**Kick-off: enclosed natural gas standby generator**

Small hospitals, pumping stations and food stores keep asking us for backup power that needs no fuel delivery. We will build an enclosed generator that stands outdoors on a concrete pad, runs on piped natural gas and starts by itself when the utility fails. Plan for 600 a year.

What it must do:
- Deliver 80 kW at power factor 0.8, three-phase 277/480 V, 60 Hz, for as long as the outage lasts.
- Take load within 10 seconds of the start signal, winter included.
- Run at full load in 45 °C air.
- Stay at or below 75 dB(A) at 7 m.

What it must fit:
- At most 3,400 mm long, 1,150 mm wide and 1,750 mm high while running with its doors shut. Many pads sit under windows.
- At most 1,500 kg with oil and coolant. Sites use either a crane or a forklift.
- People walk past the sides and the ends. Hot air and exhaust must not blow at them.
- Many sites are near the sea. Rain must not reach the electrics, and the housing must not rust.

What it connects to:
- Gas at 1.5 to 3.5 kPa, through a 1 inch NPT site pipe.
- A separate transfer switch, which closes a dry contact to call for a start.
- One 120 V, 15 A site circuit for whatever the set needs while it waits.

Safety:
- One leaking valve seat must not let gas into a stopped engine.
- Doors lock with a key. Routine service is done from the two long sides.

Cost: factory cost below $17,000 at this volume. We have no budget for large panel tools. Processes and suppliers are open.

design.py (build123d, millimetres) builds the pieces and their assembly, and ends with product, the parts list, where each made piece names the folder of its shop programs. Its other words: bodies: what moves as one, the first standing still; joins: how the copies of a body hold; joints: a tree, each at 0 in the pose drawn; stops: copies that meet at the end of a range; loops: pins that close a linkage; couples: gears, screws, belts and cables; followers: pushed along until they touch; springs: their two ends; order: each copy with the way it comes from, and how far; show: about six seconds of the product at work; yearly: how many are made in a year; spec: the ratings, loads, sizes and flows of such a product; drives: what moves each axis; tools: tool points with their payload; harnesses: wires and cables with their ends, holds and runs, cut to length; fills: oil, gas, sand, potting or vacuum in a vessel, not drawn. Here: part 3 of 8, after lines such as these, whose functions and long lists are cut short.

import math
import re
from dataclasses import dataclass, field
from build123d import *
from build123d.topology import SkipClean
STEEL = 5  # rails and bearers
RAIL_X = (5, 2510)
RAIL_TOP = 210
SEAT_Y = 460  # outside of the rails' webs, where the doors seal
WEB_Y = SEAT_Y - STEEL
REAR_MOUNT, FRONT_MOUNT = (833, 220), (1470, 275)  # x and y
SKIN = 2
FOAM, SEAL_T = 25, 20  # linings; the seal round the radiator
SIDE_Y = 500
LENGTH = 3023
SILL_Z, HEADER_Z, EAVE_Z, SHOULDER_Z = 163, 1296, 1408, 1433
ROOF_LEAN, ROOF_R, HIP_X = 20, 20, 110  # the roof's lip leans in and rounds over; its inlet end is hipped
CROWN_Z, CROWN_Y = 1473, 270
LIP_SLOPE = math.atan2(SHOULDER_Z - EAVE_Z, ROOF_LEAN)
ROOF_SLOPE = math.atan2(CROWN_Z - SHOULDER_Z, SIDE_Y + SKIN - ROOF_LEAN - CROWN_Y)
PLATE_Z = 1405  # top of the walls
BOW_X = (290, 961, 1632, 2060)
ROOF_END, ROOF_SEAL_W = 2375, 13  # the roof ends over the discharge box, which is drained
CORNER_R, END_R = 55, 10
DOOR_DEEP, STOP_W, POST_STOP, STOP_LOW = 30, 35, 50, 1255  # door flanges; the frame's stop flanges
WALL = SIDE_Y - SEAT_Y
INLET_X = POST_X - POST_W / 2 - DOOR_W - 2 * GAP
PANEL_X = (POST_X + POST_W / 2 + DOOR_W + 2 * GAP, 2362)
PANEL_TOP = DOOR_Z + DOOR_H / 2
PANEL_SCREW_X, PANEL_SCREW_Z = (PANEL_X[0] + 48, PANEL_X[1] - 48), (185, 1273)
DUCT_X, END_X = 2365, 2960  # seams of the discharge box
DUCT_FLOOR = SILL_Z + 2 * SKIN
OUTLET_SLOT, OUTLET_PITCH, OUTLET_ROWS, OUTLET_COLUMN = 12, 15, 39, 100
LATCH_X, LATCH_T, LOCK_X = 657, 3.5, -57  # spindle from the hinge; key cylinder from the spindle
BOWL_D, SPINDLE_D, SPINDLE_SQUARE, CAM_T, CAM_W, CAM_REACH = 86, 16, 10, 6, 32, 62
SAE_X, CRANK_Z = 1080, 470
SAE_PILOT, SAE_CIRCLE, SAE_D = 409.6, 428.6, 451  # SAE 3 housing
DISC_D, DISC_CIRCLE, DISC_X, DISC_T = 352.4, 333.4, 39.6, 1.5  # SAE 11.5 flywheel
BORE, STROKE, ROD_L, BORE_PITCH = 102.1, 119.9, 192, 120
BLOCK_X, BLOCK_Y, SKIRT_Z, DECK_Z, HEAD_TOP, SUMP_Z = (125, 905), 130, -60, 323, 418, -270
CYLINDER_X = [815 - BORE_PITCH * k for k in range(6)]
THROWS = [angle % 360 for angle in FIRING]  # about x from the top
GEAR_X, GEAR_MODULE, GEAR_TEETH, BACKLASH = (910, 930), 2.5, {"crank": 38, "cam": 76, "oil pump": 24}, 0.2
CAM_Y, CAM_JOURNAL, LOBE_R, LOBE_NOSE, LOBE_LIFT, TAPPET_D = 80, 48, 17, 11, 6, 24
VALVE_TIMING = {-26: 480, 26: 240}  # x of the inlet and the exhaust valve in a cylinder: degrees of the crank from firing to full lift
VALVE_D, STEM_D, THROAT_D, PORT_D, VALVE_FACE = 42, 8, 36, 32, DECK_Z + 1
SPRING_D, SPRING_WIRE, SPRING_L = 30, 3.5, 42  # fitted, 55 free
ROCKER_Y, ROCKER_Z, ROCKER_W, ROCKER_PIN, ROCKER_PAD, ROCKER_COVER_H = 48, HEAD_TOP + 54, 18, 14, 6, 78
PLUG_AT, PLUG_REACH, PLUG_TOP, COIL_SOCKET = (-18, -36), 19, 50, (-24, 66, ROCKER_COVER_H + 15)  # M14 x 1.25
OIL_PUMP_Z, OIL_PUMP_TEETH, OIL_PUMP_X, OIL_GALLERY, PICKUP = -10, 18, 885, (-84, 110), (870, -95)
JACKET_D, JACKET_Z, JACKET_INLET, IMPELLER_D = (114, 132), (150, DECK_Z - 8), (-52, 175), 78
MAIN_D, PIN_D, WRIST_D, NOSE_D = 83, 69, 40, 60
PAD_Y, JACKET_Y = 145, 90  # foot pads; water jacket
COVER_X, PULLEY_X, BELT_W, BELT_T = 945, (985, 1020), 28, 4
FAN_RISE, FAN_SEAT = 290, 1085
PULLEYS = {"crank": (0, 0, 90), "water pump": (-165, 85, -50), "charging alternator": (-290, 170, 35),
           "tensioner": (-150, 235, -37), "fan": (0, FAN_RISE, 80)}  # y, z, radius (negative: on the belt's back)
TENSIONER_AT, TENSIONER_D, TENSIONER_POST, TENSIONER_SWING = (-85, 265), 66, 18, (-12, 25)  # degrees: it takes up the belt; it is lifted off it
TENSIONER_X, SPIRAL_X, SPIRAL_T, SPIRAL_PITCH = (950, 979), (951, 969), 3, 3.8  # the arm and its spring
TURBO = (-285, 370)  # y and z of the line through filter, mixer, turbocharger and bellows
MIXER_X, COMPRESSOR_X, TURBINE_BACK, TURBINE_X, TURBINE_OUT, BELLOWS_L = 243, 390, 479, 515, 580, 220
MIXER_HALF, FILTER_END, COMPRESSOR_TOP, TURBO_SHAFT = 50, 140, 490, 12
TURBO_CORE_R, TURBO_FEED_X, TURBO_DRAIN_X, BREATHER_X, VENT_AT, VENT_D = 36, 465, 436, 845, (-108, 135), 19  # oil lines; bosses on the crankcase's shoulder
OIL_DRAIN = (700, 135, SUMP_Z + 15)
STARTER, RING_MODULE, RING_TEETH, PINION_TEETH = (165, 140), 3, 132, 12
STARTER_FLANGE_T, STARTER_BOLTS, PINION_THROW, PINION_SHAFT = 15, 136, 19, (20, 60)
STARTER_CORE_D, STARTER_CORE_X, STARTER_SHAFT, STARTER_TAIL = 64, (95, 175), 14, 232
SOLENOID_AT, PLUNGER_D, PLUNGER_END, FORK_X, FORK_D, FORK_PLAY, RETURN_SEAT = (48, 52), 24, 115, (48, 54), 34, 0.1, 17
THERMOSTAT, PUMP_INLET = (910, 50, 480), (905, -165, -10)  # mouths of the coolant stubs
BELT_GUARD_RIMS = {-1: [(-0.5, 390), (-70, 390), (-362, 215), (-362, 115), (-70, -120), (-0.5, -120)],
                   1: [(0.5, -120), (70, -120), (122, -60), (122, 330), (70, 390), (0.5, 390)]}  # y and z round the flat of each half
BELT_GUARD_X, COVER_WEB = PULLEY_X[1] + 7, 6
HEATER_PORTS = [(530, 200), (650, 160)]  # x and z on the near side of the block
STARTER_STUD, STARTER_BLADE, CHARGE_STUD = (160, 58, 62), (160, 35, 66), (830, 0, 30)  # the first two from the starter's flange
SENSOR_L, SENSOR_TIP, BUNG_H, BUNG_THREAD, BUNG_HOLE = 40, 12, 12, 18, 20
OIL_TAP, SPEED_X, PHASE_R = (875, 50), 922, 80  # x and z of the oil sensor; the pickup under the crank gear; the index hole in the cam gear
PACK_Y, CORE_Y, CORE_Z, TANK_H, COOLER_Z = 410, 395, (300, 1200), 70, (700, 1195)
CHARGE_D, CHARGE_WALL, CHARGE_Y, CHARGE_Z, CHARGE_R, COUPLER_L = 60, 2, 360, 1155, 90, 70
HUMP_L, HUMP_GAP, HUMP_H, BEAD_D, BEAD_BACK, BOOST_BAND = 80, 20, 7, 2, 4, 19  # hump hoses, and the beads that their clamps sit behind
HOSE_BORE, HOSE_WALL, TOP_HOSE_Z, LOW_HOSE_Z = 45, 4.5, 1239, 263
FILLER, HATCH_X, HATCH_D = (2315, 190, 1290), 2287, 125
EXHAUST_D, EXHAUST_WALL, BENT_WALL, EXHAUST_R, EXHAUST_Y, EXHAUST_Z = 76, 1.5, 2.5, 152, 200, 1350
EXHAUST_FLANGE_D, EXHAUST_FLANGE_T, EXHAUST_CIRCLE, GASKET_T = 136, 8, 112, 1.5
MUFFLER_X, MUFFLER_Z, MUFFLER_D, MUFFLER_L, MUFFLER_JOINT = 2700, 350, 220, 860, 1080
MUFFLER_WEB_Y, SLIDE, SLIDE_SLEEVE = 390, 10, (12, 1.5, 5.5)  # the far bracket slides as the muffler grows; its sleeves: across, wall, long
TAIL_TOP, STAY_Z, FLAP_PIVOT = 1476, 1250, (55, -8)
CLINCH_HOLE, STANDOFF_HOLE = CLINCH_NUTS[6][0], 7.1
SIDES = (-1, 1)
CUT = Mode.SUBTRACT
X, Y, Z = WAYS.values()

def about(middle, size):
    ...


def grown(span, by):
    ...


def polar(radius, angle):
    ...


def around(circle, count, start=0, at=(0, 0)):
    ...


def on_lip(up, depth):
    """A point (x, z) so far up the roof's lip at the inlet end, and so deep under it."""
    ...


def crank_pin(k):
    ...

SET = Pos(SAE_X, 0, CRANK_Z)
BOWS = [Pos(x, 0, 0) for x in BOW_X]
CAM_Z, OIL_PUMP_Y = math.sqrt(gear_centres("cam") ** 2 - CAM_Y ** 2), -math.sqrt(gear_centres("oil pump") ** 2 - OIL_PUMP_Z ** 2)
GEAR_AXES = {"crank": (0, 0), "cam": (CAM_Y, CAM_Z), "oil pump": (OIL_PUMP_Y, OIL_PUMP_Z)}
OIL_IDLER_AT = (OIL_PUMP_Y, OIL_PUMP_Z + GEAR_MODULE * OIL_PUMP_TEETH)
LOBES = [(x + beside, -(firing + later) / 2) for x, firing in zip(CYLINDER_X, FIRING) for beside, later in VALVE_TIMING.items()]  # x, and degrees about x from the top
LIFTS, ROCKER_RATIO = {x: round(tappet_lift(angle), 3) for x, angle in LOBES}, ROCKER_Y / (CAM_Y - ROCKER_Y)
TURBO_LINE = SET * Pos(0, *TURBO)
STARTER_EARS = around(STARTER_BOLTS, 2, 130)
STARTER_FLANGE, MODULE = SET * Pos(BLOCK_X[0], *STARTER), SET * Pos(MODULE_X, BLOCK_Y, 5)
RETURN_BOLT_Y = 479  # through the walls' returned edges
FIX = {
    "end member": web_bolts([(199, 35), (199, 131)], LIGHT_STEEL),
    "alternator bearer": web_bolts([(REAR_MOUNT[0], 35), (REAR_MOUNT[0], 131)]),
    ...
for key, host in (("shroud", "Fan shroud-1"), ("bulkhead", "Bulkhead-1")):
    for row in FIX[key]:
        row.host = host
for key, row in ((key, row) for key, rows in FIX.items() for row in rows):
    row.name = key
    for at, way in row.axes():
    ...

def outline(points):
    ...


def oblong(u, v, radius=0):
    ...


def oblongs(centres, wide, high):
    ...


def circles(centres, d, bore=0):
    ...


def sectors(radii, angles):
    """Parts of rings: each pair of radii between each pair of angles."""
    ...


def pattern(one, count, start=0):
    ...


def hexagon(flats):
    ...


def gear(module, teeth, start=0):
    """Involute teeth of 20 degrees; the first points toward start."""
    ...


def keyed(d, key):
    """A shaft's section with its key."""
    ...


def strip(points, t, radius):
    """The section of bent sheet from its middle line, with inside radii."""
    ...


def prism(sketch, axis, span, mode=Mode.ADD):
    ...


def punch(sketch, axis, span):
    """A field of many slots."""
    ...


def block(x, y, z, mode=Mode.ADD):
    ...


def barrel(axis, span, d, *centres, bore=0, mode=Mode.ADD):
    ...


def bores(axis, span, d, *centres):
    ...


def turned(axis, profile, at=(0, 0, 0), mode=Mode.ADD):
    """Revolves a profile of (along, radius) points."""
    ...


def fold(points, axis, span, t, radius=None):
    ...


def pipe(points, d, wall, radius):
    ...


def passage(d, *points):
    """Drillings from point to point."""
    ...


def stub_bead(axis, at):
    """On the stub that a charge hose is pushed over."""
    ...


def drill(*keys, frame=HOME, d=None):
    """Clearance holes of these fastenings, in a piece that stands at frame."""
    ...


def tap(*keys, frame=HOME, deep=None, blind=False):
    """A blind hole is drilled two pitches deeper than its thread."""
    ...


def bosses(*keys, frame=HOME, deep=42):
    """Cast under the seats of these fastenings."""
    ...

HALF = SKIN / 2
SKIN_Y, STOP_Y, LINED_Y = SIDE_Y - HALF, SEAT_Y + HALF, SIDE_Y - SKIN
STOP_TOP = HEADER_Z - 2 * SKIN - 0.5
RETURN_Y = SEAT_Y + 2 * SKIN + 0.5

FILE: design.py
def make_latch_cylinder():
    with BuildPart() as part:
        turned("y", [(-LATCH_T - 1, 0), (-LATCH_T - 1, 8), (-LATCH_T, 9), (-LATCH_T, 8), (20, 8), (20, 0)], (LOCK_X, 0, 0))
        block(about(LOCK_X, 2), (-LATCH_T - 1, 6), (-4.5, 4.5), CUT)
    return part.part


def make_latch_cam():
    half, middle, (run, rise) = CAM_W / 2, WALL + CAM_T / 2, polar(24, 20)
    with BuildPart() as part:
        prism(outline([(-half, -half, 10), (CAM_REACH, -half, 10), (CAM_REACH, half), (-half, half, 10)]), "y", (WALL, WALL + CAM_T))
        fold([(middle, 0), (middle, half + 2), (middle + rise, half + 2 + run)], "x", (CAM_REACH - 32, CAM_REACH), CAM_T)  # ramp that draws the door in
        prism(oblong(about(0, SPINDLE_SQUARE + 0.2), about(0, SPINDLE_SQUARE + 0.2), 0.5), "y", (WALL, WALL + CAM_T), CUT)
    return part.part


def side_panel(side):
    (first, last), (low, high), skin = grown(PANEL_X, -HALF), grown((SILL_Z, PANEL_TOP), -HALF), side * SKIN_Y
    with BuildPart() as part:
        fold([(PANEL_X[0] - STOP_W, side * STOP_Y), (first, side * STOP_Y), (first, skin), (last, skin), (last, side * RETURN_Y)], "z", (low + 3.5, high - 3.5), SKIN)
        fold([(side * RETURN_Y, low), (skin, low), (skin, high), (side * RETURN_Y, high)], "x", (first + 3.5, last - 3.5), SKIN)
        drill("post sill", "post header", "panel foot", "panel head")
    return part.part


def make_near_side_panel():
    return side_panel(-1)


def make_far_side_panel():
    return side_panel(1)


def make_side_panel_lining():
    with BuildPart() as part:
        prism(oblong(grown(PANEL_X, -5), (SILL_Z + 4, PANEL_TOP - 4)), "y", about(0, FOAM))
        prism(oblongs([(x, z) for x in PANEL_SCREW_X for z in grown(PANEL_SCREW_Z, 5)], 50, 50), "y", about(0, FOAM), CUT)
    return part.part


def discharge_side(side):
    first, last, skin, low, high = DUCT_X + HALF, END_X - HALF, side * SKIN_Y, SILL_Z + HALF, PLATE_Z - HALF
    with BuildPart() as part:
        fold([(DUCT_X - STOP_W, side * STOP_Y), (first, side * STOP_Y), (first, skin), (last, skin), (last, side * RETURN_Y)], "z", (low + 3.5, high - 3.5), SKIN)
        block((DUCT_X - STOP_W, DUCT_X + SKIN), (-RETURN_Y, RETURN_Y), (STOP_TOP, PLATE_Z), CUT)
        fold([(side * RETURN_Y, low), (skin, low), (skin, high), (side * RETURN_Y, high)], "x", (first + 3.5, last - 3.5), SKIN)
        drill("duct sill", "end header", "top rail", "bulkhead", "duct floor", "duct end")
    return part.part


def make_near_discharge_side():
    return discharge_side(-1)


def make_far_discharge_side():
    return discharge_side(1)


def roof_line(depth):
    """Eave, shoulder and crown's edge (y, z) of the roof, so deep under its outside."""
    rim, line = SIDE_Y + SKIN, []
    for y, z, below, above in ((rim - ROOF_LEAN, SHOULDER_Z, LIP_SLOPE, ROOF_SLOPE), (CROWN_Y, CROWN_Z, ROOF_SLOPE, 0)):
        down, inside = polar(depth / math.cos((below - above) / 2), math.degrees(below + above) / 2)
        line.append((y - inside, z - down))
    return [(rim - depth / math.sin(LIP_SLOPE), EAVE_Z), *line]


def gable(half_width, low):
    """A cross wall up to just under the roof."""
    far = roof_line(3 * SKIN + 0.5)
    with BuildSketch() as sketch:
        add(outline([(SIDE_Y, 0), *far, *((-y, z) for y, z in far[::-1]), (-SIDE_Y, 0)]))
        add(oblong((-half_width, half_width), (low, CROWN_Z)), mode=Mode.INTERSECT)
    return sketch.sketch


def crown_flange(x, reach, span):
    top = CROWN_Z - SKIN - HALF
    fold([(x, top - 20), (x, top), (x + reach, top)], "y", span, SKIN)


def make_discharge_end():
    near = [(END_X + HALF, -RETURN_Y), (END_X + HALF, -SKIN_Y), (LENGTH - HALF, -SKIN_Y, END_R - SKIN)]
    with BuildPart() as part:
        fold(near + [(x, -y, *r) for x, y, *r in near[::-1]], "z", (SILL_Z, PLATE_Z), SKIN)
        prism(gable(SIDE_Y - END_R - 2, PLATE_Z), "x", (LENGTH - SKIN, LENGTH))
        crown_flange(LENGTH - HALF, -32, about(0, 2 * CROWN_Y - 20))
        drill("duct end", "tail stay")
        drill("outlet", d=CLINCH_HOLE)
    return part.part


def make_discharge_floor():
    tongue, wide, notch = WEB_Y - 2, SIDE_Y - 6, RETURN_Y - 2
    near = [(DUCT_X, -tongue), (RAIL_X[1] + 3, -tongue), (RAIL_X[1] + 3, -wide), (END_X - 5, -wide), (END_X - 5, -notch), (LENGTH - 10, -notch)]
    with BuildPart() as part:
        prism(outline(near + [(x, -y) for x, y in near[::-1]]), "z", (DUCT_FLOOR - SKIN, DUCT_FLOOR))
        fold([(END_X, DUCT_FLOOR - HALF), (LENGTH - SKIN - HALF, DUCT_FLOOR - HALF), (LENGTH - SKIN - HALF, DUCT_FLOOR + 32)], "y", (-notch, notch), SKIN)
        bores("z", (SILL_Z, DUCT_FLOOR), 10, *[(x, y) for x in (2550, MUFFLER_X, 2980) for y in (-350, 0, 350)])  # drains
        drill("duct floor", "duct end", "bulkhead foot")
    return part.part


def make_bulkhead():
    mid, edge, sheet = DUCT_X + HALF, SEAT_Y - HALF, (DUCT_X, DUCT_X + SKIN)
    with BuildPart() as part:
        prism(gable(edge - 3.5, RAIL_TOP + 2), "x", sheet)
        fold([(DUCT_X - STOP_W, -edge), (mid, -edge), (mid, edge), (DUCT_X - STOP_W, edge)], "z", (RAIL_TOP + 2, STOP_LOW - 3), SKIN)
        fold([(mid, RAIL_TOP + 20), (mid, DUCT_FLOOR + HALF), (mid + 34, DUCT_FLOOR + HALF)], "y", about(0, 2 * (MUFFLER_WEB_Y - STEEL)), SKIN)
        crown_flange(mid, 40, (90 - EXHAUST_Y, CROWN_Y - 10))
        prism(oblong((-CORE_Y, CORE_Y), CORE_Z, 5), "x", sheet, CUT)
        prism(oblong(about(-EXHAUST_Y, 110), (EXHAUST_Z - 55, CROWN_Z + 60), 54), "x", sheet, CUT)  # the exhaust pipe drops in from above
        drill("exhaust closure", "hanger")
        drill("bulkhead", "bulkhead foot", "outlet", d=CLINCH_HOLE)
    return part.part


def make_radiator_seal():  # drawn unsqueezed
    with BuildPart() as part:
        prism(oblong((-PACK_Y, PACK_Y), grown(CORE_Z, 15)), "x", (DUCT_X - SEAL_T, DUCT_X))
        prism(oblong((-CORE_Y, CORE_Y), CORE_Z), "x", (DUCT_X - SEAL_T, DUCT_X), CUT)
    return part.part


def roof_sheet(span):
    far = roof_line(HALF)
    fold(far + [(-y, z) for y, z in far[::-1]], "x", span, SKIN, ROOF_R)


def make_roof_panel():
    with BuildPart() as part:
        roof_sheet((INLET_X, ROOF_END))
        bores("z", (CROWN_Z - SKIN, CROWN_Z), HATCH_D, (HATCH_X, FILLER[1]))
    return part.part


def make_filler_hatch():  # a rubber plug that is peeled out by its rim
    r = HATCH_D / 2
    with BuildPart() as part:
        turned("z", [(3, 0), (3, r + 6), (1, r + 10), (0, r + 10), (0, r), (-SKIN, r), (-SKIN, r + 2), (-SKIN - 5, r - 1), (-SKIN - 5, r - 5), (0, r - 5), (0, 0)])
    return part.part


def make_eave_seal():  # between a top rail and the roof's lip
    (outer, low), (inner, high) = on_lip(3, HALF), on_lip(14, HALF)
    with BuildPart() as part:
        prism(outline([(outer, PLATE_Z), (outer + ROOF_SEAL_W, PLATE_Z), (outer + ROOF_SEAL_W, high), (inner, high), (outer, low)]), "x", about(0, DUCT_X - INLET_X))
    return part.part


def make_bulkhead_seal():  # under the roof, drawn 1 into the bulkhead's face
    upper, lower = roof_line(SKIN), roof_line(SKIN + ROOF_SEAL_W)
    with BuildPart() as part:
        prism(outline([*upper, *((-y, z) for y, z in upper[::-1] + lower), *lower[::-1]]), "x", (DUCT_X - 10, DUCT_X + 1))
        block(about(DUCT_X, 40), about(0, 2 * RETURN_BOLT_Y), (PLATE_Z, CROWN_Z), Mode.INTERSECT)
    return part.part


def hipped_body(depth):
    levels = roof_line(depth)
    fronts = [SIDE_Y - y for y, _ in levels[:2]] + [HIP_X + depth / 5]
    with BuildPart() as body:
        loft([oblong((x, 4 * INLET_X - x), (-y, y), CORNER_R + SKIN - depth).moved(Pos(0, 0, z)) for x, (y, z) in zip(fronts, levels)], ruled=True)
        fillet([edge for edge in body.edges() if edge.bounding_box().size.Z < 0.01 and edge.center().Z > EAVE_Z + 1], ROOF_R + SKIN - depth)
    return body.part


def make_roof_cap():
    with BuildPart() as part:
        add(hipped_body(0))
        add(hipped_body(SKIN), mode=CUT)
        split(bisect_by=Plane.YZ.offset(INLET_X), keep=Keep.BOTTOM)
        drill("roof cap")
    return part.part


def make_outlet_grille():
    flap = ((MUFFLER_X - 60, MUFFLER_X + 125), about(EXHAUST_Y, OUTLET_COLUMN - 4))
    rows = [DUCT_X + 48 + k * OUTLET_PITCH for k in range(OUTLET_ROWS)]
    slots = [(x, k * OUTLET_COLUMN) for x in rows for k in range(-2, 3) if not (flap[0][0] - 10 < x < flap[0][1] + 10 and k * OUTLET_COLUMN == EXHAUST_Y)]
    with BuildPart() as part:
        roof_sheet((ROOF_END + 1, LENGTH + SKIN))
        prism(oblong(*flap), "z", (SHOULDER_Z, CROWN_Z), CUT)
        drill("outlet")
        punch(oblongs(slots, OUTLET_SLOT, OUTLET_COLUMN - 4), "z", (SHOULDER_Z, CROWN_Z))
        for s in SIDES:
            slope = Plane((0, s * CROWN_Y, CROWN_Z), x_dir=X, z_dir=(0, s * math.sin(ROOF_SLOPE), math.cos(ROOF_SLOPE)))
            punch(oblongs([(x, s * y) for x in rows for y in (56, 153)], OUTLET_SLOT, 92), slope, (-SKIN, 0))
    return part.part


def make_roof_bow():
    with BuildPart() as part:
        prism(gable(SIDE_Y - 15, PLATE_Z + 6), "x", (0, SKIN))
        fold([(HALF, PLATE_Z + 10), (HALF, PLATE_Z + HALF), (32, PLATE_Z + HALF)], "y", about(0, 2 * SIDE_Y - 30), SKIN)
        crown_flange(HALF, -30, about(0, 2 * CROWN_Y - 20))
        drill("roof bow", frame=BOWS[0], d=CLINCH_HOLE)
    return part.part


def make_roof_lining():
    with BuildPart() as part:
        block((40, BOW_X[1] - BOW_X[0] - 40), about(0, 2 * CROWN_Y - 10), (CROWN_Z - SKIN - FOAM, CROWN_Z - SKIN))
    return part.part


def make_discharge_side_lining():
    with BuildPart() as part:
        block((DUCT_X + 40, END_X - 40), about(0, FOAM), (MUFFLER_Z + MUFFLER_D / 2 + 100, PLATE_Z - 10))
    return part.part


def make_discharge_end_lining():
    with BuildPart() as part:
        block((LENGTH - SKIN - FOAM, LENGTH - SKIN), (-WEB_Y, WEB_Y), (DUCT_FLOOR + 50, STAY_Z - 50))
    return part.part


# ---- Engine: a bought, dressed unit
BLOCK_SCREWS = ("engine foot", "mixer bracket", "block clips", "block earths")
SHIELD_BOLTS = ("heat shield", "manifold shield")
MAINS_X = [CYLINDER_X[0] + BORE_PITCH * (0.5 - k) for k in range(7)]
PUSHROD_WAYS, WATER_WAYS = [(x, CAM_Y) for x in LIFTS], [(x, s * sum(JACKET_D) / 4) for x in CYLINDER_X for s in SIDES]
PLUG_WELLS = [(x + PLUG_AT[0], PLUG_AT[1]) for x in CYLINDER_X]
CRANKCASE_PORTS = [(x, VENT_AT[0]) for x in (TURBO_DRAIN_X, BREATHER_X)]
BREATHER = [(BREATHER_X, VENT_AT[0] - out, z) for out, z in ((0, VENT_AT[1]), (0, VENT_AT[1] + 80), (62, VENT_AT[1] + 80), (62, SUMP_Z))]


def oil_ways():
    """From the pickup through the pump to the filter, and from there by the gallery to the main and camshaft bearings and the turbocharger."""
    room, wall, head, mesh = (OIL_PUMP_X, BLOCK_X[1]), 6 - BLOCK_Y, 35, (OIL_PUMP_Z + OIL_IDLER_AT[1]) / 2
    suction, delivery = ((y, mesh) for y in about(OIL_PUMP_Y, 36))  # where the teeth part, and where they meet
    bores("x", room, GEAR_MODULE * (OIL_PUMP_TEETH + 2) + 0.1, GEAR_AXES["oil pump"], OIL_IDLER_AT)
    barrel("x", room, 14, OIL_IDLER_AT)
    bores("x", (OIL_PUMP_X - 5, BLOCK_X[1]), 16, suction, delivery)
    bores("z", (SKIRT_Z, OIL_PUMP_Z + 9), 14, PICKUP)
    passage(12, (*PICKUP, OIL_PUMP_Z), (OIL_PUMP_X, *suction))
    bores("x", (PICKUP[0] - 5, OIL_PUMP_X), 12, delivery)
    passage(9, (PICKUP[0], *delivery), (PICKUP[0], wall, head))
    bores("x", (MAINS_X[1] + 24, PICKUP[0] + 3), 7, (wall, head))
    bores("y", (-BLOCK_Y, wall + 4), 9, (MAINS_X[1] + 24, head), (MAINS_X[1], head))
    bores("x", grown(BLOCK_X, -8), 12, OIL_GALLERY)
    passage(8, (MAINS_X[1], wall, head), (MAINS_X[1], *OIL_GALLERY))
    for x in MAINS_X:
        passage(6, (x, *OIL_GALLERY), (x, 0, 0), (x, *GEAR_AXES["cam"]))
    bores("y", (OIL_TAP[1] * CAM_Y / CAM_Z, BLOCK_Y), 5, OIL_TAP)  # to the pressure sensor
    bores("y", (-BLOCK_Y, OIL_GALLERY[0]), 5, (TURBO_FEED_X, OIL_GALLERY[1]))
    bores("z", (45, VENT_AT[1]), VENT_D - 4, *CRANKCASE_PORTS)

def make_engine_block():
    flank = [(BLOCK_Y, SKIRT_Z), (BLOCK_Y, 75, 20), (JACKET_Y, 125, 20), (JACKET_Y, DECK_Z - 30), (105, DECK_Z - 20), (105, DECK_Z)]
    with BuildPart() as part:
        prism(outline(flank + [(-y, *rest) for y, *rest in flank[::-1]]), "x", BLOCK_X)
        prism(oblong(about(FRONT_MOUNT[0] - SAE_X, 220), (-50, 60), 10), "y", (-PAD_Y, PAD_Y))
        for s, ribbed in zip(SIDES, (CYLINDER_X[1:5], CYLINDER_X[1:4])):  # ribs between the cylinders, clear of the starter's way out
            for x in ribbed:
                prism(outline([(0, 70), (s * BLOCK_Y, 70), (s * 102, DECK_Z - 22), (0, DECK_Z - 22)]), "x", about(x + BORE_PITCH / 2 - 20, 10))
        barrel("y", (-JACKET_Y - 45, 0), 16, *HEATER_PORTS)
        barrel("y", (-BLOCK_Y, 0), 22, (TURBO_FEED_X, OIL_GALLERY[1]))
        barrel("z", (60, VENT_AT[1]), VENT_D + 13, *CRANKCASE_PORTS)
        bosses("block clips", "block earths", frame=SET)
        barrel("x", BLOCK_X, CAM_JOURNAL + 10, GEAR_AXES["cam"])
        prism(oblong(grown(BLOCK_X, -25), (CAM_Z, DECK_Z - 15), 12), "y", (0, JACKET_Y + 10))  # tappet chest
        for x in CYLINDER_X:
            prism(outline([(-118, SKIRT_Z), (118, SKIRT_Z), (118, 118, 110), (-118, 118, 110)]), "x", about(x, 90), CUT)
        bores("z", (0, DECK_Z), BORE, *[(x, 0) for x in CYLINDER_X])
        bores("x", BLOCK_X, MAIN_D + 0.1)
        bores("x", BLOCK_X, CAM_JOURNAL + 0.1, GEAR_AXES["cam"])
        bores("z", (CAM_Z, CAM_Z + 80), TAPPET_D + 0.1, *PUSHROD_WAYS)
        bores("z", (CAM_Z, DECK_Z), STEM_D + 3, *PUSHROD_WAYS)
        for x in CYLINDER_X:  # water jacket
            barrel("z", JACKET_Z, JACKET_D[1], (x, 0), bore=JACKET_D[0], mode=CUT)
        bores("z", (JACKET_Z[1], DECK_Z), 8, *WATER_WAYS)
        bores("x", (CYLINDER_X[0] + 42, BLOCK_X[1]), 22, JACKET_INLET)
        bores("y", (-JACKET_Y - 45, -43), 11, *HEATER_PORTS)
        oil_ways()
        pipe(BREATHER, VENT_D, 2, 30)
        tap(*BLOCK_SCREWS, frame=SET)
    return part.part


def make_cylinder_head():
    x, y, top = THERMOSTAT
    seat, port, guide, water, span = VALVE_FACE + 2, TURBO[1], (STEM_D + 0.1) / 2, (DECK_Z + 8, DECK_Z + 25), max(VALVE_TIMING) - min(VALVE_TIMING)
    with BuildPart() as part:
        prism(oblong(BLOCK_X, (-105, 105), 12), "z", (DECK_Z, HEAD_TOP))
        prism(oblong(about(x, 58), about(y, 76), 16), "z", (350, top - 42))  # thermostat housing
        barrel("z", (top - 42, top), HOSE_BORE, (x, y))
        bores("z", (360, top), HOSE_BORE - 6, (x, y))
        for ends in zip(BLOCK_X, grown(BLOCK_X, 8)):  # lifting eyes
            prism(outline([(-80, DECK_Z + 30), (-30, DECK_Z + 30), (-30, HEAD_TOP + 90, 24), (-80, HEAD_TOP + 90, 24)]), "x", ends)
            bores("x", ends, 26, (-55, HEAD_TOP + 65))
        bores("z", (DECK_Z, HEAD_TOP), STEM_D + 3, *PUSHROD_WAYS)
        bores("z", (DECK_Z, HEAD_TOP), 14, *PLUG_WELLS)
        bores("z", (DECK_Z + PLUG_REACH, HEAD_TOP), 22, *PLUG_WELLS)
        for middle in CYLINDER_X:
            prism(outline([(ROCKER_Y - 20, HEAD_TOP), (ROCKER_Y + 20, HEAD_TOP), (ROCKER_Y + 12, ROCKER_Z + 12, 9), (ROCKER_Y - 12, ROCKER_Z + 12, 9)]), "x", about(middle, span - ROCKER_W - 0.4))
            barrel("x", about(middle, span + ROCKER_W + 6), ROCKER_PIN, (ROCKER_Y, ROCKER_Z))
            for beside, s in zip(VALVE_TIMING, (1, -1)):  # seat, throat, guide and port of each valve, and the collar that keeps its rocker on
                turned("z", [(DECK_Z, 0), (DECK_Z, VALVE_D / 2 + 1), (seat - 1, VALVE_D / 2 + 1), (seat + (VALVE_D - THROAT_D) / 2, THROAT_D / 2), (port + 19, THROAT_D / 2, 2),
                             (port + 19, guide), (HEAD_TOP, guide), (HEAD_TOP, 0)], (middle + beside, 0, 0), CUT)
                passage(PORT_D, (middle + beside, 0, port), (middle + 9 * (s > 0), s * 112, port))
                barrel("x", about(middle + beside - s * (ROCKER_W / 2 + 1.6), 2.8), ROCKER_PIN + 6, (ROCKER_Y, ROCKER_Z))
        for s in SIDES:  # water galleries, joined under the thermostat
            block(grown(BLOCK_X, -10), about(s * 59, 14), water, CUT)
        block((BLOCK_X[1] - 30, BLOCK_X[1] - 10), (-59, 59), water, CUT)
        block((BLOCK_X[1] - 25, BLOCK_X[1] - 8), about(y, 22), (water[0], 380), CUT)
        bores("z", (DECK_Z, water[0]), 8, *WATER_WAYS)
        tap("head clips", frame=SET)
    return part.part


def make_rocker_cover():
    with BuildPart() as part:
        extrude(oblong((-54, 54), (-60, 100), 22), amount=ROCKER_COVER_H, taper=4)
        fillet(part.faces().sort_by(Axis.Z)[-1].edges(), 12)
        prism(hexagon(15).moved(Pos(0, ROCKER_Y)), "z", (ROCKER_COVER_H, ROCKER_COVER_H + 8))
        prism(oblong((-44, 44), (-50, 90), 14), "z", (0, ROCKER_COVER_H - 10), CUT)
        bores("z", (0, ROCKER_COVER_H), 20, PLUG_AT)
    return part.part


def make_ignition_coil():
    """Lies on the rocker cover; its boot reaches down to the plug."""
    (x, y, z), terminal = COIL_SOCKET, DECK_Z + PLUG_REACH + PLUG_TOP - HEAD_TOP
    with BuildPart() as part:
        barrel("z", (terminal - 28, z), 20, PLUG_AT)
        prism(oblong(about(x, 28), (PLUG_AT[1] - 14, y - 20), 8), "z", (ROCKER_COVER_H, 2 * z - ROCKER_COVER_H))
        block(about(x, 22), (y - 22, y), about(z, 16))
        bores("z", (terminal - 28, terminal), 10.5, PLUG_AT)
    return part.part


def make_spark_plug():
    with BuildPart() as part:
        turned("z", [(1.8 - PLUG_REACH, 0), (1.8 - PLUG_REACH, 1), (-8, 3), (-8, 4.5), (-PLUG_REACH, 4.5), (-PLUG_REACH, 7), (0, 7), (0, 10), (8, 10), (8, 5.25), (PLUG_TOP, 5.25), (PLUG_TOP, 0)])
        prism(hexagon(16), "z", (8, 17))
        block((-1, 6), (-1.25, 1.25), (-PLUG_REACH, 1.4 - PLUG_REACH))  # earth electrode
    return part.part


def meshing_gear(module, teeth, at, mate):
    """Its teeth stand in the gaps of the gear on the crankshaft, which has mate teeth."""
    line = math.degrees(math.atan2(at[1], at[0]))
    return gear(module, teeth, line + 180 + (180 + line * mate) / teeth)


def timing_gear(name):
    teeth = GEAR_TEETH[name]
    prism(gear(GEAR_MODULE, teeth) if name == "crank" else meshing_gear(GEAR_MODULE, teeth, GEAR_AXES[name], GEAR_TEETH["crank"]), "x", GEAR_X)


def make_crank_gear():
    with BuildPart() as part:
        timing_gear("crank")
        prism(keyed(NOSE_D, 10), "x", GEAR_X, CUT)
    return part.part


def make_cam_gear():
    with BuildPart() as part:
        timing_gear("cam")
        prism(keyed(36, 8), "x", GEAR_X, CUT)
        bores("x", GEAR_X, 36, *around(112, 6))
        bores("x", GEAR_X, SENSOR_TIP, polar(PHASE_R, 30))
    return part.part


def make_camshaft():
    flank = math.acos((LOBE_R - LOBE_NOSE) / (LOBE_R + LOBE_LIFT - LOBE_NOSE))
    nose = outline([polar(LOBE_R, 90 - math.degrees(flank)), (0, LOBE_R / math.cos(flank), LOBE_NOSE), polar(LOBE_R, 90 + math.degrees(flank))])
    with BuildSketch() as lobe:
        Circle(LOBE_R)
        add(nose)
    with BuildPart() as part:
        barrel("x", BLOCK_X, 28)
        for span in ((BLOCK_X[0], MAINS_X[-1] + 12), *(about(x, 24) for x in MAINS_X[1:-1]), (MAINS_X[0] - 12, GEAR_X[0])):
            barrel("x", span, CAM_JOURNAL)
        for x, angle in LOBES:
            prism(lobe.sketch.moved(Rot(0, 0, angle)), "x", about(x, 16))
        prism(keyed(36, 8), "x", GEAR_X)
    return part.part


def make_pushrod():
    """With its tappet."""
    top, r = ROCKER_Z - ROCKER_PAD - CAM_Z - LOBE_R, STEM_D / 2
    with BuildPart() as part:
        turned("z", [(0, 0), (0, TAPPET_D / 2), (50, TAPPET_D / 2), (50, TAPPET_D / 2 - 3), (12, TAPPET_D / 2 - 3), (12, r), (top - 9, r), (top - 5, r + 2), (top, r + 2), (top, 0)])
    return part.part


def make_rocker_arm():
    arms = (-ROCKER_Y, CAM_Y - ROCKER_Y)
    with BuildPart() as part:
        barrel("x", about(0, ROCKER_W), ROCKER_PIN + 10)
        prism(outline([(arms[0], -3), (0, -10), (arms[1], -3), (arms[1], 5), (0, 11), (arms[0], 5)]), "x", about(0, 9))
        barrel("x", about(0, 12), 2 * ROCKER_PAD, *[(y, 0) for y in arms])
        bores("x", about(0, ROCKER_W), ROCKER_PIN + 0.1)
    return part.part


def make_poppet_valve():
    """With its spring retainer and collets."""
    head, r, retainer, tip = VALVE_D / 2, STEM_D / 2, HEAD_TOP + SPRING_L - VALVE_FACE, ROCKER_Z - ROCKER_PAD - VALVE_FACE
    with BuildPart() as part:
        turned("z", [(0, 0), (0, head), (2, head), (5.5, head - 3.5), (9, r, 8), (retainer - 5, r), (retainer - 5, 8), (retainer, SPRING_D / 2 - SPRING_WIRE - 0.2),
                     (retainer, SPRING_D / 2), (retainer + 2, SPRING_D / 2), (retainer + 3, r), (tip, r), (tip, 0)])
    return part.part


def make_valve_spring(lift=0):
    with BuildPart() as part:
        barrel("z", (0, SPRING_L - ROCKER_RATIO * lift), SPRING_D, bore=SPRING_D - 2 * SPRING_WIRE)
    return part.part


def pump_gear(start):
    """The pair moves 14 cm3 a turn: 40 l/min."""
    prism(gear(GEAR_MODULE, OIL_PUMP_TEETH, start), "x", grown((OIL_PUMP_X, BLOCK_X[1]), -0.1))


def make_oil_pump_rotor():
    """With its shaft and the gear that drives it."""
    with BuildPart() as part:
        timing_gear("oil pump")
        pump_gear(90)
        barrel("x", (OIL_PUMP_X + 0.1, GEAR_X[0]), 16)
    return part.part


def make_oil_pump_idler():
    with BuildPart() as part:
        pump_gear(0)
        bores("x", (OIL_PUMP_X, BLOCK_X[1]), 14.1)
    return part.part


def make_oil_pickup():
    low, strainer = SUMP_Z + 32, (330, 0)
    with BuildPart() as part:
        pipe([(*PICKUP, SKIRT_Z), (*PICKUP, SKIRT_Z - 70), (PICKUP[0] - 90, 0, low), (strainer[0] + 36, 0, low)], 18, 2, 36)
        prism(oblong(about(strainer[0], 76), (-45, 45), 14), "z", (low - 20, low + 14))
        prism(oblong(about(strainer[0], 73), (-43.5, 43.5), 12.5), "z", (low - 18.5, low + 12.5), CUT)
        bores("x", (strainer[0], strainer[0] + 38), 13, (0, low))
        prism(oblongs([(strainer[0] + x, 0) for x in range(-24, 25, 8)], 3, 64), "z", (low - 20, low), CUT)
    return part.part


def make_water_pump_impeller():
    """With its shaft."""
    with BuildPart() as part:
        barrel("x", (GEAR_X[1] - 3, GEAR_X[1]), IMPELLER_D)
        prism(pattern(oblong((12, IMPELLER_D / 2 - 2), (6, 9)), 7), "x", GEAR_X)
        barrel("x", (GEAR_X[1] - 8, PULLEY_X[1]), 25.1)
    return part.part


def make_thermostat():
    """Plate, bridge and wax capsule; it stands shut, with its bleed hole open."""
    rim = HOSE_BORE / 2 - 3
    with BuildPart() as part:
        turned("z", [(-26, 0), (-26, 6, 3), (-6, 6), (-6, 12), (0, 14), (0, rim), (1.5, rim), (1.5, 2), (16, 2), (16, 0)])
        fold([(-15, 1), (-7, 16), (7, 16), (15, 1)], "y", (-3, 3), 1.5)
        bores("z", (0, 1.5), 3, (0, rim - 3))
    return part.part


def make_sump():
    x, y, z = OIL_DRAIN
    with BuildPart() as part:
        block(BLOCK_X, (-BLOCK_Y, BLOCK_Y), (SKIRT_Z - 4, SKIRT_Z))
        barrel("y", (80, y), 26, (x, z))
        for wall, mode in ((0, Mode.ADD), (2, CUT)):
            side, low = 120 - wall, SUMP_Z + wall
            prism(outline([(-side, SKIRT_Z), (10 - side, low, 30 - wall), (side - 10, low, 30 - wall), (side, SKIRT_Z)]), "x", grown(BLOCK_X, -20 - wall), mode)
        bores("y", (80, y), 16, (x, z))
    return part.part


def make_oil_drain_cock():
    """A ball cock with a hose tail; it stands shut."""
    with BuildPart() as part:
        turned("y", [(0, 0), (0, 14), (40, 14), (40, 8), (66, 8), (66, 9), (72, 7.5), (72, 0)])
        for y in (0, 30):
            prism(hexagon(30), "y", (y, y + 10))
        barrel("z", (0, 24), 12, (0, 20))
        prism(oblong((-9, 70), about(20, 16), 7), "z", (24, 27))
        for span in ((0, 12), (28, 72)):
            bores("y", span, 12)
    return part.part


def make_turbo_oil_feed():
    y, top = TURBO[0], TURBO[1] + TURBO_CORE_R + 4
    way = [(TURBO_FEED_X, *at) for at in ((-BLOCK_Y, OIL_GALLERY[1]), (y + 70, OIL_GALLERY[1]), (y + 70, top + 45), (y, top + 45), (y, top))]
    with BuildPart() as part:
        pipe(way, 8, 1.5, 24)
        prism(hexagon(14).moved(Pos(TURBO_FEED_X, y)), "z", (top, top + 14))  # union nut
        bores("z", (top, top + 14), 5, (TURBO_FEED_X, y))
    return part.part


def make_turbo_oil_drain():
    (y, z), low = VENT_AT, TURBO[1] - TURBO_CORE_R - 4
    return tube([(TURBO_DRAIN_X, *at) for at in ((y, z), (y, z + 45), (TURBO[0], low - 70), (TURBO[0], low))], VENT_D, 2, 45)


def make_flywheel_housing():
    outer, pilot, back = SAE_D / 2, SAE_PILOT / 2, BLOCK_X[0]
    with BuildPart() as part:
        turned("x", [(0, 0), (0, outer), (30, outer), (36, outer - 8), (back, outer - 8, 12), (back, 0)])
        barrel("x", (70, back), 130, STARTER)
        bosses("housing earth", "starter", frame=SET)
        bores("x", (0, back - 15), 2 * pilot)
        bores("x", (0, back), 131)
        bores("x", (76, back), 48, STARTER)
        tap("bell", "housing earth", "starter", frame=SET)
    return part.part


def make_flywheel():
    with BuildPart() as part:
        turned("x", [(58, 0), (58, 85), (DISC_X, 85), (DISC_X, DISC_D / 2), (DISC_X - 8, DISC_D / 2), (DISC_X - 8, 190), (98, 190), (98, 120), (85, 110), (85, 0)])
        prism(gear(RING_MODULE, RING_TEETH) - circles([(0, 0)], 360), "x", (80, 98))
        tap("flywheel", frame=SET)
    return part.part


def make_crankshaft():
    web = outline([(-42, STROKE / 2 + 44, 38), (-48, 10), (-80, -30, 10), (-50, -84, 30), (50, -84, 30), (80, -30, 10), (48, 10), (42, STROKE / 2 + 44, 38)])
    with BuildPart() as part:
        turned("x", [(85, 0), (85, 65), (BLOCK_X[0] - 0.1, 65), (BLOCK_X[0] - 0.1, MAIN_D / 2), (BLOCK_X[1] - 0.1, MAIN_D / 2), (BLOCK_X[1] - 0.1, NOSE_D / 2), (PULLEY_X[1], NOSE_D / 2), (PULLEY_X[1], 0)])
        for k, x in enumerate(CYLINDER_X):
            prism(web.moved(Rot(0, 0, THROWS[k])), "x", about(x, 86))
            bores("x", about(x, 39), 260)
            barrel("x", about(x, 39), PIN_D, crank_pin(k))
        prism(keyed(NOSE_D, 10), "x", GEAR_X)
    return part.part


def make_connecting_rod():
    with BuildPart() as part:
        barrel("x", about(0, 38.8), 94)
        prism(oblong((-48, 48), (-22, 22), 6), "x", about(0, 30))
        prism(outline([(-18, 30), (18, 30), (13, ROD_L), (-13, ROD_L)]), "x", about(0, 22))
        barrel("x", about(0, 36), 56, (0, ROD_L))
        for s in SIDES:
            prism(oblong((-8, 8), (56, ROD_L - 36), 7), "x", (s * 3, s * 11), CUT)
        bores("x", (-20, 20), PIN_D + 0.1)
        bores("x", (-20, 20), WRIST_D + 0.1, (0, ROD_L))
    return part.part


def make_piston():
    crown = DECK_Z - ROD_L - STROKE / 2 - 1
    with BuildPart() as part:
        barrel("z", (-32, crown), BORE - 0.15)
        for z in (crown - 14, crown - 24, crown - 33):  # ring grooves
            barrel("z", (z, z + 3), BORE, bore=BORE - 8, mode=CUT)
        turned("z", [(crown, 0), (crown, 39), (crown - 24, 39, 12), (crown - 24, 0)], mode=CUT)
        prism(oblong((-19, 19), (-42, 42), 8), "z", (-32, 34), CUT)
        barrel("x", (-19, 19), WRIST_D)
    return part.part


def make_gear_cover():
    """With the water pump, the spindle of the fan pulley and the bracket behind the belt."""
    span, web, hubs = (BLOCK_X[1], COVER_X), (COVER_X - COVER_WEB, COVER_X), (BLOCK_X[1], PULLEY_X[0] - 0.2)
    room, pump = grown(GEAR_X, 1), PULLEYS["water pump"][:2]
    with BuildPart() as part:
        prism(outline([(-115, SKIRT_Z, 20), (135, SKIRT_Z, 20), (195, 110, 70), (130, 235, 50), (50, 335, 20), (-50, 335, 20), (-115, 235, 20)]), "x", span)
        block(span, (-215, -100), (150, 260))
        prism(Face(outline(BELT_GUARD_RIMS[-1][1:-1] + BELT_GUARD_RIMS[1][1:-1]).wire().offset_2d(5)), "x", web)
        barrel("x", (COVER_X - 16, COVER_X), 28, *[(at.Y, at.Z) for row in FIX["belt guard"] for at in row.spots])
        barrel("z", (PUMP_INLET[2], PULLEYS["water pump"][1] + 6), HOSE_BORE, PUMP_INLET[:2])
        for name, d in (("water pump", 104), ("fan", 76)):
            barrel("x", hubs, d, PULLEYS[name][:2])
            barrel("x", (hubs[1], PULLEY_X[1] - 5), 25, PULLEYS[name][:2])
        prism(strip([pump, JACKET_INLET], 36, 0), "x", span)
        for name, at in GEAR_AXES.items():
            barrel("x", span, GEAR_MODULE * GEAR_TEETH[name] + 24, at)
        for (name, at), shaft in zip(GEAR_AXES.items(), (NOSE_D, CAM_JOURNAL, 16)):
            bores("x", room, GEAR_MODULE * GEAR_TEETH[name] + 10, at)
            bores("x", (span[0], room[0]), shaft + 0.2, at)
        bores("x", room, IMPELLER_D + 10, pump)  # volute, and its way into the block
        prism(strip([pump, JACKET_INLET], 22, 0), "x", room, CUT)
        bores("x", (span[0], room[1]), 24, JACKET_INLET)
        bores("x", (room[1], PULLEY_X[1]), 25.2, pump)
        bores("z", (PUMP_INLET[2], PULLEYS["water pump"][1]), HOSE_BORE - 6, PUMP_INLET[:2])
        bores("x", span, NOSE_D + 0.2)
        bores("z", (SKIRT_Z, 0), SENSOR_TIP, (SPEED_X, 0))
        bores("x", (span[0], room[0]), SENSOR_TIP, (CAM_Y + PHASE_R, CAM_Z))
        bores("x", web, 131, PULLEYS["charging alternator"][:2])
        tap("belt guard", frame=SET)
    return part.part


def pulley(name, bore):
    r, (back, front) = abs(PULLEYS[name][2]), PULLEY_X
    turned("x", [(back, bore / 2), (back, r + 3), (back + 3, r + 3), (back + 3, r), (front - 3, r), (front - 3, r + 3), (front, r + 3), (front, bore / 2)])


def make_crank_pulley():
    with BuildPart() as part:
        pulley("crank", NOSE_D)
        barrel("x", (COVER_X + 8, PULLEY_X[0] - 2), 210, bore=NOSE_D)  # torsional damper
        barrel("x", (PULLEY_X[0] - 2, PULLEY_X[0]), 120, bore=NOSE_D)
    return part.part


def make_fan_pulley():
    with BuildPart() as part:
        pulley("fan", 25.1)
        barrel("x", (PULLEY_X[1], FAN_SEAT), 80)
        barrel("x", (FAN_SEAT, FAN_SEAT + 4), 25.3)
        tap("fan", frame=SET * Pos(0, 0, FAN_RISE))
    return part.part


def plain_pulley(name):
    with BuildPart() as part:
        pulley(name, 25.1)
    return part.part


def make_water_pump_pulley():
    return plain_pulley("water pump")


def make_tensioner_pulley():
    return plain_pulley("tensioner")


def make_tensioner_base():
    """With the slotted post that holds the spring's inner end, and the lug that stops the arm."""
    (back, front), rim, post = TENSIONER_X, TENSIONER_D / 2, TENSIONER_POST / 2
    with BuildPart() as part:
        turned("x", [(COVER_X, 0), (COVER_X, rim), (back - 0.2, rim), (back - 0.2, post), (front + 0.2, post), (front + 0.2, post + 4), (front + 3, post + 4), (front + 3, 0)])
        prism(sectors([(rim - 3, rim)], [about(270, 20)]), "x", (COVER_X, back + 5))
        block(SPIRAL_X, (2, post), about(0, SPIRAL_T), CUT)
    return part.part


def make_tensioner_spring():
    """A flat spiral, wound up by 100 degrees from free: its 28 N m press the pulley on the belt with 400 N."""
    first, turns = TENSIONER_POST / 2 + 2, 4
    with BuildPart() as part:
        with BuildSketch(Plane.YZ.offset(SPIRAL_X[0])):
            add(sectors([about(first + k * SPIRAL_PITCH, SPIRAL_T) for k in range(turns + 1)], [(180, 360)]))
            add(sectors([about(first + (k + 0.5) * SPIRAL_PITCH, SPIRAL_T) for k in range(turns)], [(0, 180)]).moved(Pos(SPIRAL_PITCH / 2, 0)))
            add(oblong((2, first + 1), about(0, SPIRAL_T)))
            add(oblong((-TENSIONER_D / 2, 1 - first - turns * SPIRAL_PITCH), about(0, SPIRAL_T)))
        extrude(amount=SPIRAL_X[1] - SPIRAL_X[0])
    return part.part


def make_tensioner_arm():
    """A cup over the spring, whose outer end hooks in its wall, with the pulley's spindle. A half-inch square drive lifts it."""
    (back, front), rim, lever = TENSIONER_X, TENSIONER_D / 2, (SPIRAL_X[1] + 0.5, TENSIONER_X[1])
    wheel, (take_up, lift) = tuple(Vector(PULLEYS["tensioner"][:2]) - Vector(TENSIONER_AT))[:2], TENSIONER_SWING
    socket = (wheel[0] + 12, 32)
    with BuildPart() as part:
        barrel("x", TENSIONER_X, TENSIONER_D)
        for at in (wheel, socket):
            prism(strip([(0, 0), at], 28, 0), "x", lever)
        barrel("x", lever, 30, socket)
        barrel("x", (lever[0], PULLEY_X[0] - 0.2), 40, wheel)
        barrel("x", (lever[0], PULLEY_X[1] + 0.2), 25, wheel)
        barrel("x", (PULLEY_X[1] + 0.2, PULLEY_X[1] + 2.5), 34, wheel)
        prism(oblongs([socket], 12.8, 12.8), "x", lever, CUT)
        bores("x", (back, lever[0]), TENSIONER_D - 6)
        bores("x", TENSIONER_X, TENSIONER_POST + 0.1)
        block((back, SPIRAL_X[1]), (-rim, 4 - rim), about(0, SPIRAL_T), CUT)
        prism(sectors([(rim - 4, rim + 1)], [(260 + take_up, 280 + lift)]), "x", (back, back + 5.5), CUT)
    return part.part


def make_charging_alternator_pulley():
    return plain_pulley("charging alternator")


def belt_loop(offset):
    wheels = [(Vector(y, z), r + math.copysign(BELT_T / 2, r) + offset) for y, z, r in PULLEYS.values()]
    normals = []
    for (a, ra), (b, rb) in zip(wheels, wheels[1:] + wheels[:1]):
        normals.append(math.degrees(math.atan2(b.Y - a.Y, b.X - a.X) + math.acos((ra - rb) / (b - a).length)))
    with BuildLine() as line:
        for (at, r), (to, rb), come, go in zip(wheels, wheels[1:] + wheels[:1], normals[-1:] + normals, normals):
            ThreePointArc(*(at + Vector(polar(r, a)) for a in (come, come - (come - go) % math.copysign(360, r) / 2, go)))
            Line(at + Vector(polar(r, go)), to + Vector(polar(rb, go)))
    return Face(line.wire())


def make_fan_belt():
    with BuildPart() as part:
        for offset, mode in ((BELT_T / 2, Mode.ADD), (-BELT_T / 2, CUT)):
            prism(belt_loop(offset), "x", about(sum(PULLEY_X) / 2, BELT_W), mode)
    return part.part


def make_charging_alternator():
    with BuildPart() as part:
        turned("x", [(830, 0), (830, 58, 12), (870, 58), (870, 65), (975, 65, 16), (975, 22), (PULLEY_X[0] - 0.2, 22), (PULLEY_X[0] - 0.2, 12.5), (PULLEY_X[1], 12.5), (PULLEY_X[1], 0)])
        block((BLOCK_X[1], COVER_X - COVER_WEB), (55, 75), (-20, 20))
        prism(pattern(oblong((52, 70), (-4, 4)), 12, 15), "x", (950, 975), CUT)
        barrel("x", (CHARGE_STUD[0] - 18, CHARGE_STUD[0]), 8, CHARGE_STUD[1:])
    return part.part


def splines(play=0):
    with BuildSketch() as sketch:
        Circle(STARTER_SHAFT / 2 - 1.5 + play)
        add(pattern(oblong((0, STARTER_SHAFT / 2 - 0.2 + play), about(0, 3 + 2 * play)), 6))
    return sketch.sketch


def make_starter_motor():
    (cap, y, z), (shaft, deep), thrown = STARTER_BLADE, PINION_SHAFT, FORK_X[0] - PINION_THROW
    with BuildPart() as part:
        turned("x", [(0, 0), (0, 15), (-6, 15), (-6, 23.9), (0, 23.9), (0, 58),
                     (STARTER_FLANGE_T, 58), (STARTER_FLANGE_T, 46), (70, 46), (70, 52), (240, 52, 12), (240, 0)])
        barrel("x", (0, STARTER_FLANGE_T), 32, *STARTER_EARS)
        barrel("x", (STARTER_FLANGE_T, cap), 56, SOLENOID_AT)
        prism(strip([(0, 0), SOLENOID_AT], 40, 0), "x", (STARTER_FLANGE_T, deep))
        barrel("x", (cap, cap + 20), 10, STARTER_STUD[1:])
        block((cap, cap + 8), about(y, 0.8), about(z, 6.3))
        bores("x", (0, deep), shaft + 0.1)
        bores("x", (thrown - 7, deep), FORK_D + 4)
        bores("x", (thrown, PLUNGER_END), PLUNGER_D + 0.1, SOLENOID_AT)
        bores("x", (RETURN_SEAT, thrown), PLUNGER_D - 3.5, SOLENOID_AT)
        prism(strip([(0, 0), SOLENOID_AT], 16, 0), "x", (thrown, FORK_X[1] + 1), CUT)
        bores("x", (deep, STARTER_TAIL), STARTER_SHAFT + 0.1)
        bores("x", (STARTER_CORE_X[0] - 17, STARTER_TAIL - 12), 92)
        prism(sectors([(STARTER_CORE_D / 2 + 0.6, 47)], [about(90 * k, 64) for k in range(4)]), "x", STARTER_CORE_X)  # field poles
        drill("starter", frame=STARTER_FLANGE)
    return part.part


def make_starter_armature():
    """Shaft, wound core and commutator."""
    (front, back), core, shaft, nose = STARTER_CORE_X, STARTER_CORE_D / 2, STARTER_SHAFT / 2, PINION_SHAFT[1]
    with BuildPart() as part:
        turned("x", [(nose, 0), (nose, shaft), (front - 14, shaft), (front - 14, core - 3, 5), (front, core - 3), (front, core), (back, core), (back, core - 3), (back + 14, core - 3, 5),
                     (back + 14, 18), (STARTER_TAIL - 15, 18), (STARTER_TAIL - 15, shaft), (STARTER_TAIL, shaft), (STARTER_TAIL, 0)])
        prism(splines(), "x", (10, nose))
    return part.part


def make_starter_fork():
    """With the solenoid's plunger."""
    with BuildPart() as part:
        barrel("x", (FORK_X[0], PLUNGER_END), PLUNGER_D, SOLENOID_AT)
        prism(strip([(0, 0), SOLENOID_AT], 14, 0), "x", FORK_X)
        barrel("x", FORK_X, FORK_D)
        bores("x", FORK_X, PINION_SHAFT[0] + 2 * FORK_PLAY)
    return part.part


def make_starter_spring():  # draws plunger, fork and pinion back; 50 free
    with BuildPart() as part:
        barrel("x", (RETURN_SEAT, FORK_X[0]), PLUNGER_D - 4, SOLENOID_AT, bore=PLUNGER_D - 6.4)
    return part.part


def make_starter_pinion():
    """With its freewheel and splined sleeve; it stands drawn back from the flywheel's ring."""
    with BuildPart() as part:
        prism(meshing_gear(RING_MODULE, PINION_TEETH, STARTER, RING_TEETH), "x", (-24, -8))
        barrel("x", (-8, 0), 28)
        barrel("x", (0, PINION_SHAFT[1]), PINION_SHAFT[0])
        for collar in ((FORK_X[0] - 5, FORK_X[0] - FORK_PLAY), (FORK_X[1] + FORK_PLAY, FORK_X[1] + 5)):  # the fork throws it in by the one and draws it out by the other
            barrel("x", collar, FORK_D - 4)
        prism(splines(0.05), "x", (0, PINION_SHAFT[1]), CUT)
    return part.part


def make_exhaust_manifold():
    y, z = -152, TURBO[1]
    ports = [(x, z) for x in CYLINDER_X]
    with BuildPart() as part:
        turned("x", [(180, 0), (180, 30, 18), (850, 30, 18), (850, 0)], (0, y, z))
        barrel("y", (y, -105), 50, *ports)
        prism(oblongs(ports, 56, 84), "y", (-117, -105))
        prism(oblong(about(TURBINE_X, 90), about(z, 70), 10), "y", (-195, y))
        barrel("z", (z, HEAD_TOP), 22, *[spot[:2] for key in SHIELD_BOLTS for spot in FIX[key][0].spots])
        bores("x", (192, 838), 44, (y, z))
        bores("y", (y, -105), 36, *ports)
        bores("y", (-195, y), 40, (TURBINE_X, z))
        tap(*SHIELD_BOLTS, frame=SET)
    return part.part


def make_turbocharger():  # compressor and bearing housings
    c, outlet, top = COMPRESSOR_X, (COMPRESSOR_X, -CHARGE_Y - TURBO[0]), COMPRESSOR_TOP - TURBO[1]
    with BuildPart() as part:
        turned("x", [(c - 65, 0), (c - 65, CHARGE_D / 2), (c - 33, CHARGE_D / 2), (c - 33, 92, 28), (c + 33, 92, 28), (c + 33, TURBO_CORE_R), (TURBINE_BACK, TURBO_CORE_R), (TURBINE_BACK, 0)])
        for x, s, d in ((TURBO_FEED_X, 1, 5), (TURBO_DRAIN_X, -1, VENT_D - 4)):  # oil to the bearing and back
            barrel("z", (0, s * (TURBO_CORE_R + 4)), 24, (x, 0))
            bores("z", (0, s * (TURBO_CORE_R + 4)), d, (x, 0))
        barrel("z", (0, top), CHARGE_D, outlet)
        stub_bead("z", (*outlet, top - BEAD_BACK))
        bores("z", (8, top), CHARGE_D - 8, outlet)
        bores("x", (c - 65, c + 20), CHARGE_D - 8)
        barrel("x", about(c, 36), 160, bore=104, mode=CUT)  # scroll and diffuser
        bores("x", (c + 10, c + 18), 110)
        bores("x", (c, TURBINE_BACK), TURBO_SHAFT + 0.1)
    return part.part


def make_turbine_housing():
    t = TURBINE_X
    with BuildPart() as part:
        turned("x", [(TURBINE_BACK, 0), (TURBINE_BACK, 84, 26), (t + 34, 84, 26), (t + 34, 44),
                     (TURBINE_OUT - 15, 44), (TURBINE_OUT - 15, EXHAUST_FLANGE_D / 2), (TURBINE_OUT, EXHAUST_FLANGE_D / 2), (TURBINE_OUT, 0)])
        prism(oblong(about(t, 90), (-35, 35), 10), "y", (70, -195 - TURBO[0]))
        bosses("turbine shield", frame=TURBO_LINE, deep=32)
        bores("x", (t - 26, TURBINE_OUT), EXHAUST_D - 6)
        bores("y", (62, 95), 40, (t, 0))
        barrel("x", about(t, 44), 146, bore=92, mode=CUT)  # scroll and nozzle
        bores("x", (t - 22, t - 10), 100)
        bores("x", (TURBINE_BACK, t), TURBO_SHAFT + 0.1)
        tap("turbine", "turbine shield", frame=TURBO_LINE)
    return part.part


def make_turbo_rotor():
    """Compressor wheel, shaft and turbine wheel."""
    backs = (COMPRESSOR_X + 19.5, TURBINE_X - 25.5)
    with BuildPart() as part:
        barrel("x", backs, TURBO_SHAFT)
        for back, s, tip, blades in zip(backs, SIDES, (CHARGE_D / 2 - 4.5, EXHAUST_D / 2 - 3.5), (8, 11)):
            turned("x", [(back, 0), (back, tip), (back + 2 * s, tip), (back + 8 * s, 8, 10), (back + 36 * s, 6, 3), (back + 36 * s, 0)])
            prism(pattern(oblong((4, tip - 0.1), about(0, 1.2)), blades), "x", (back + s, back + 30 * s))
    return part.part
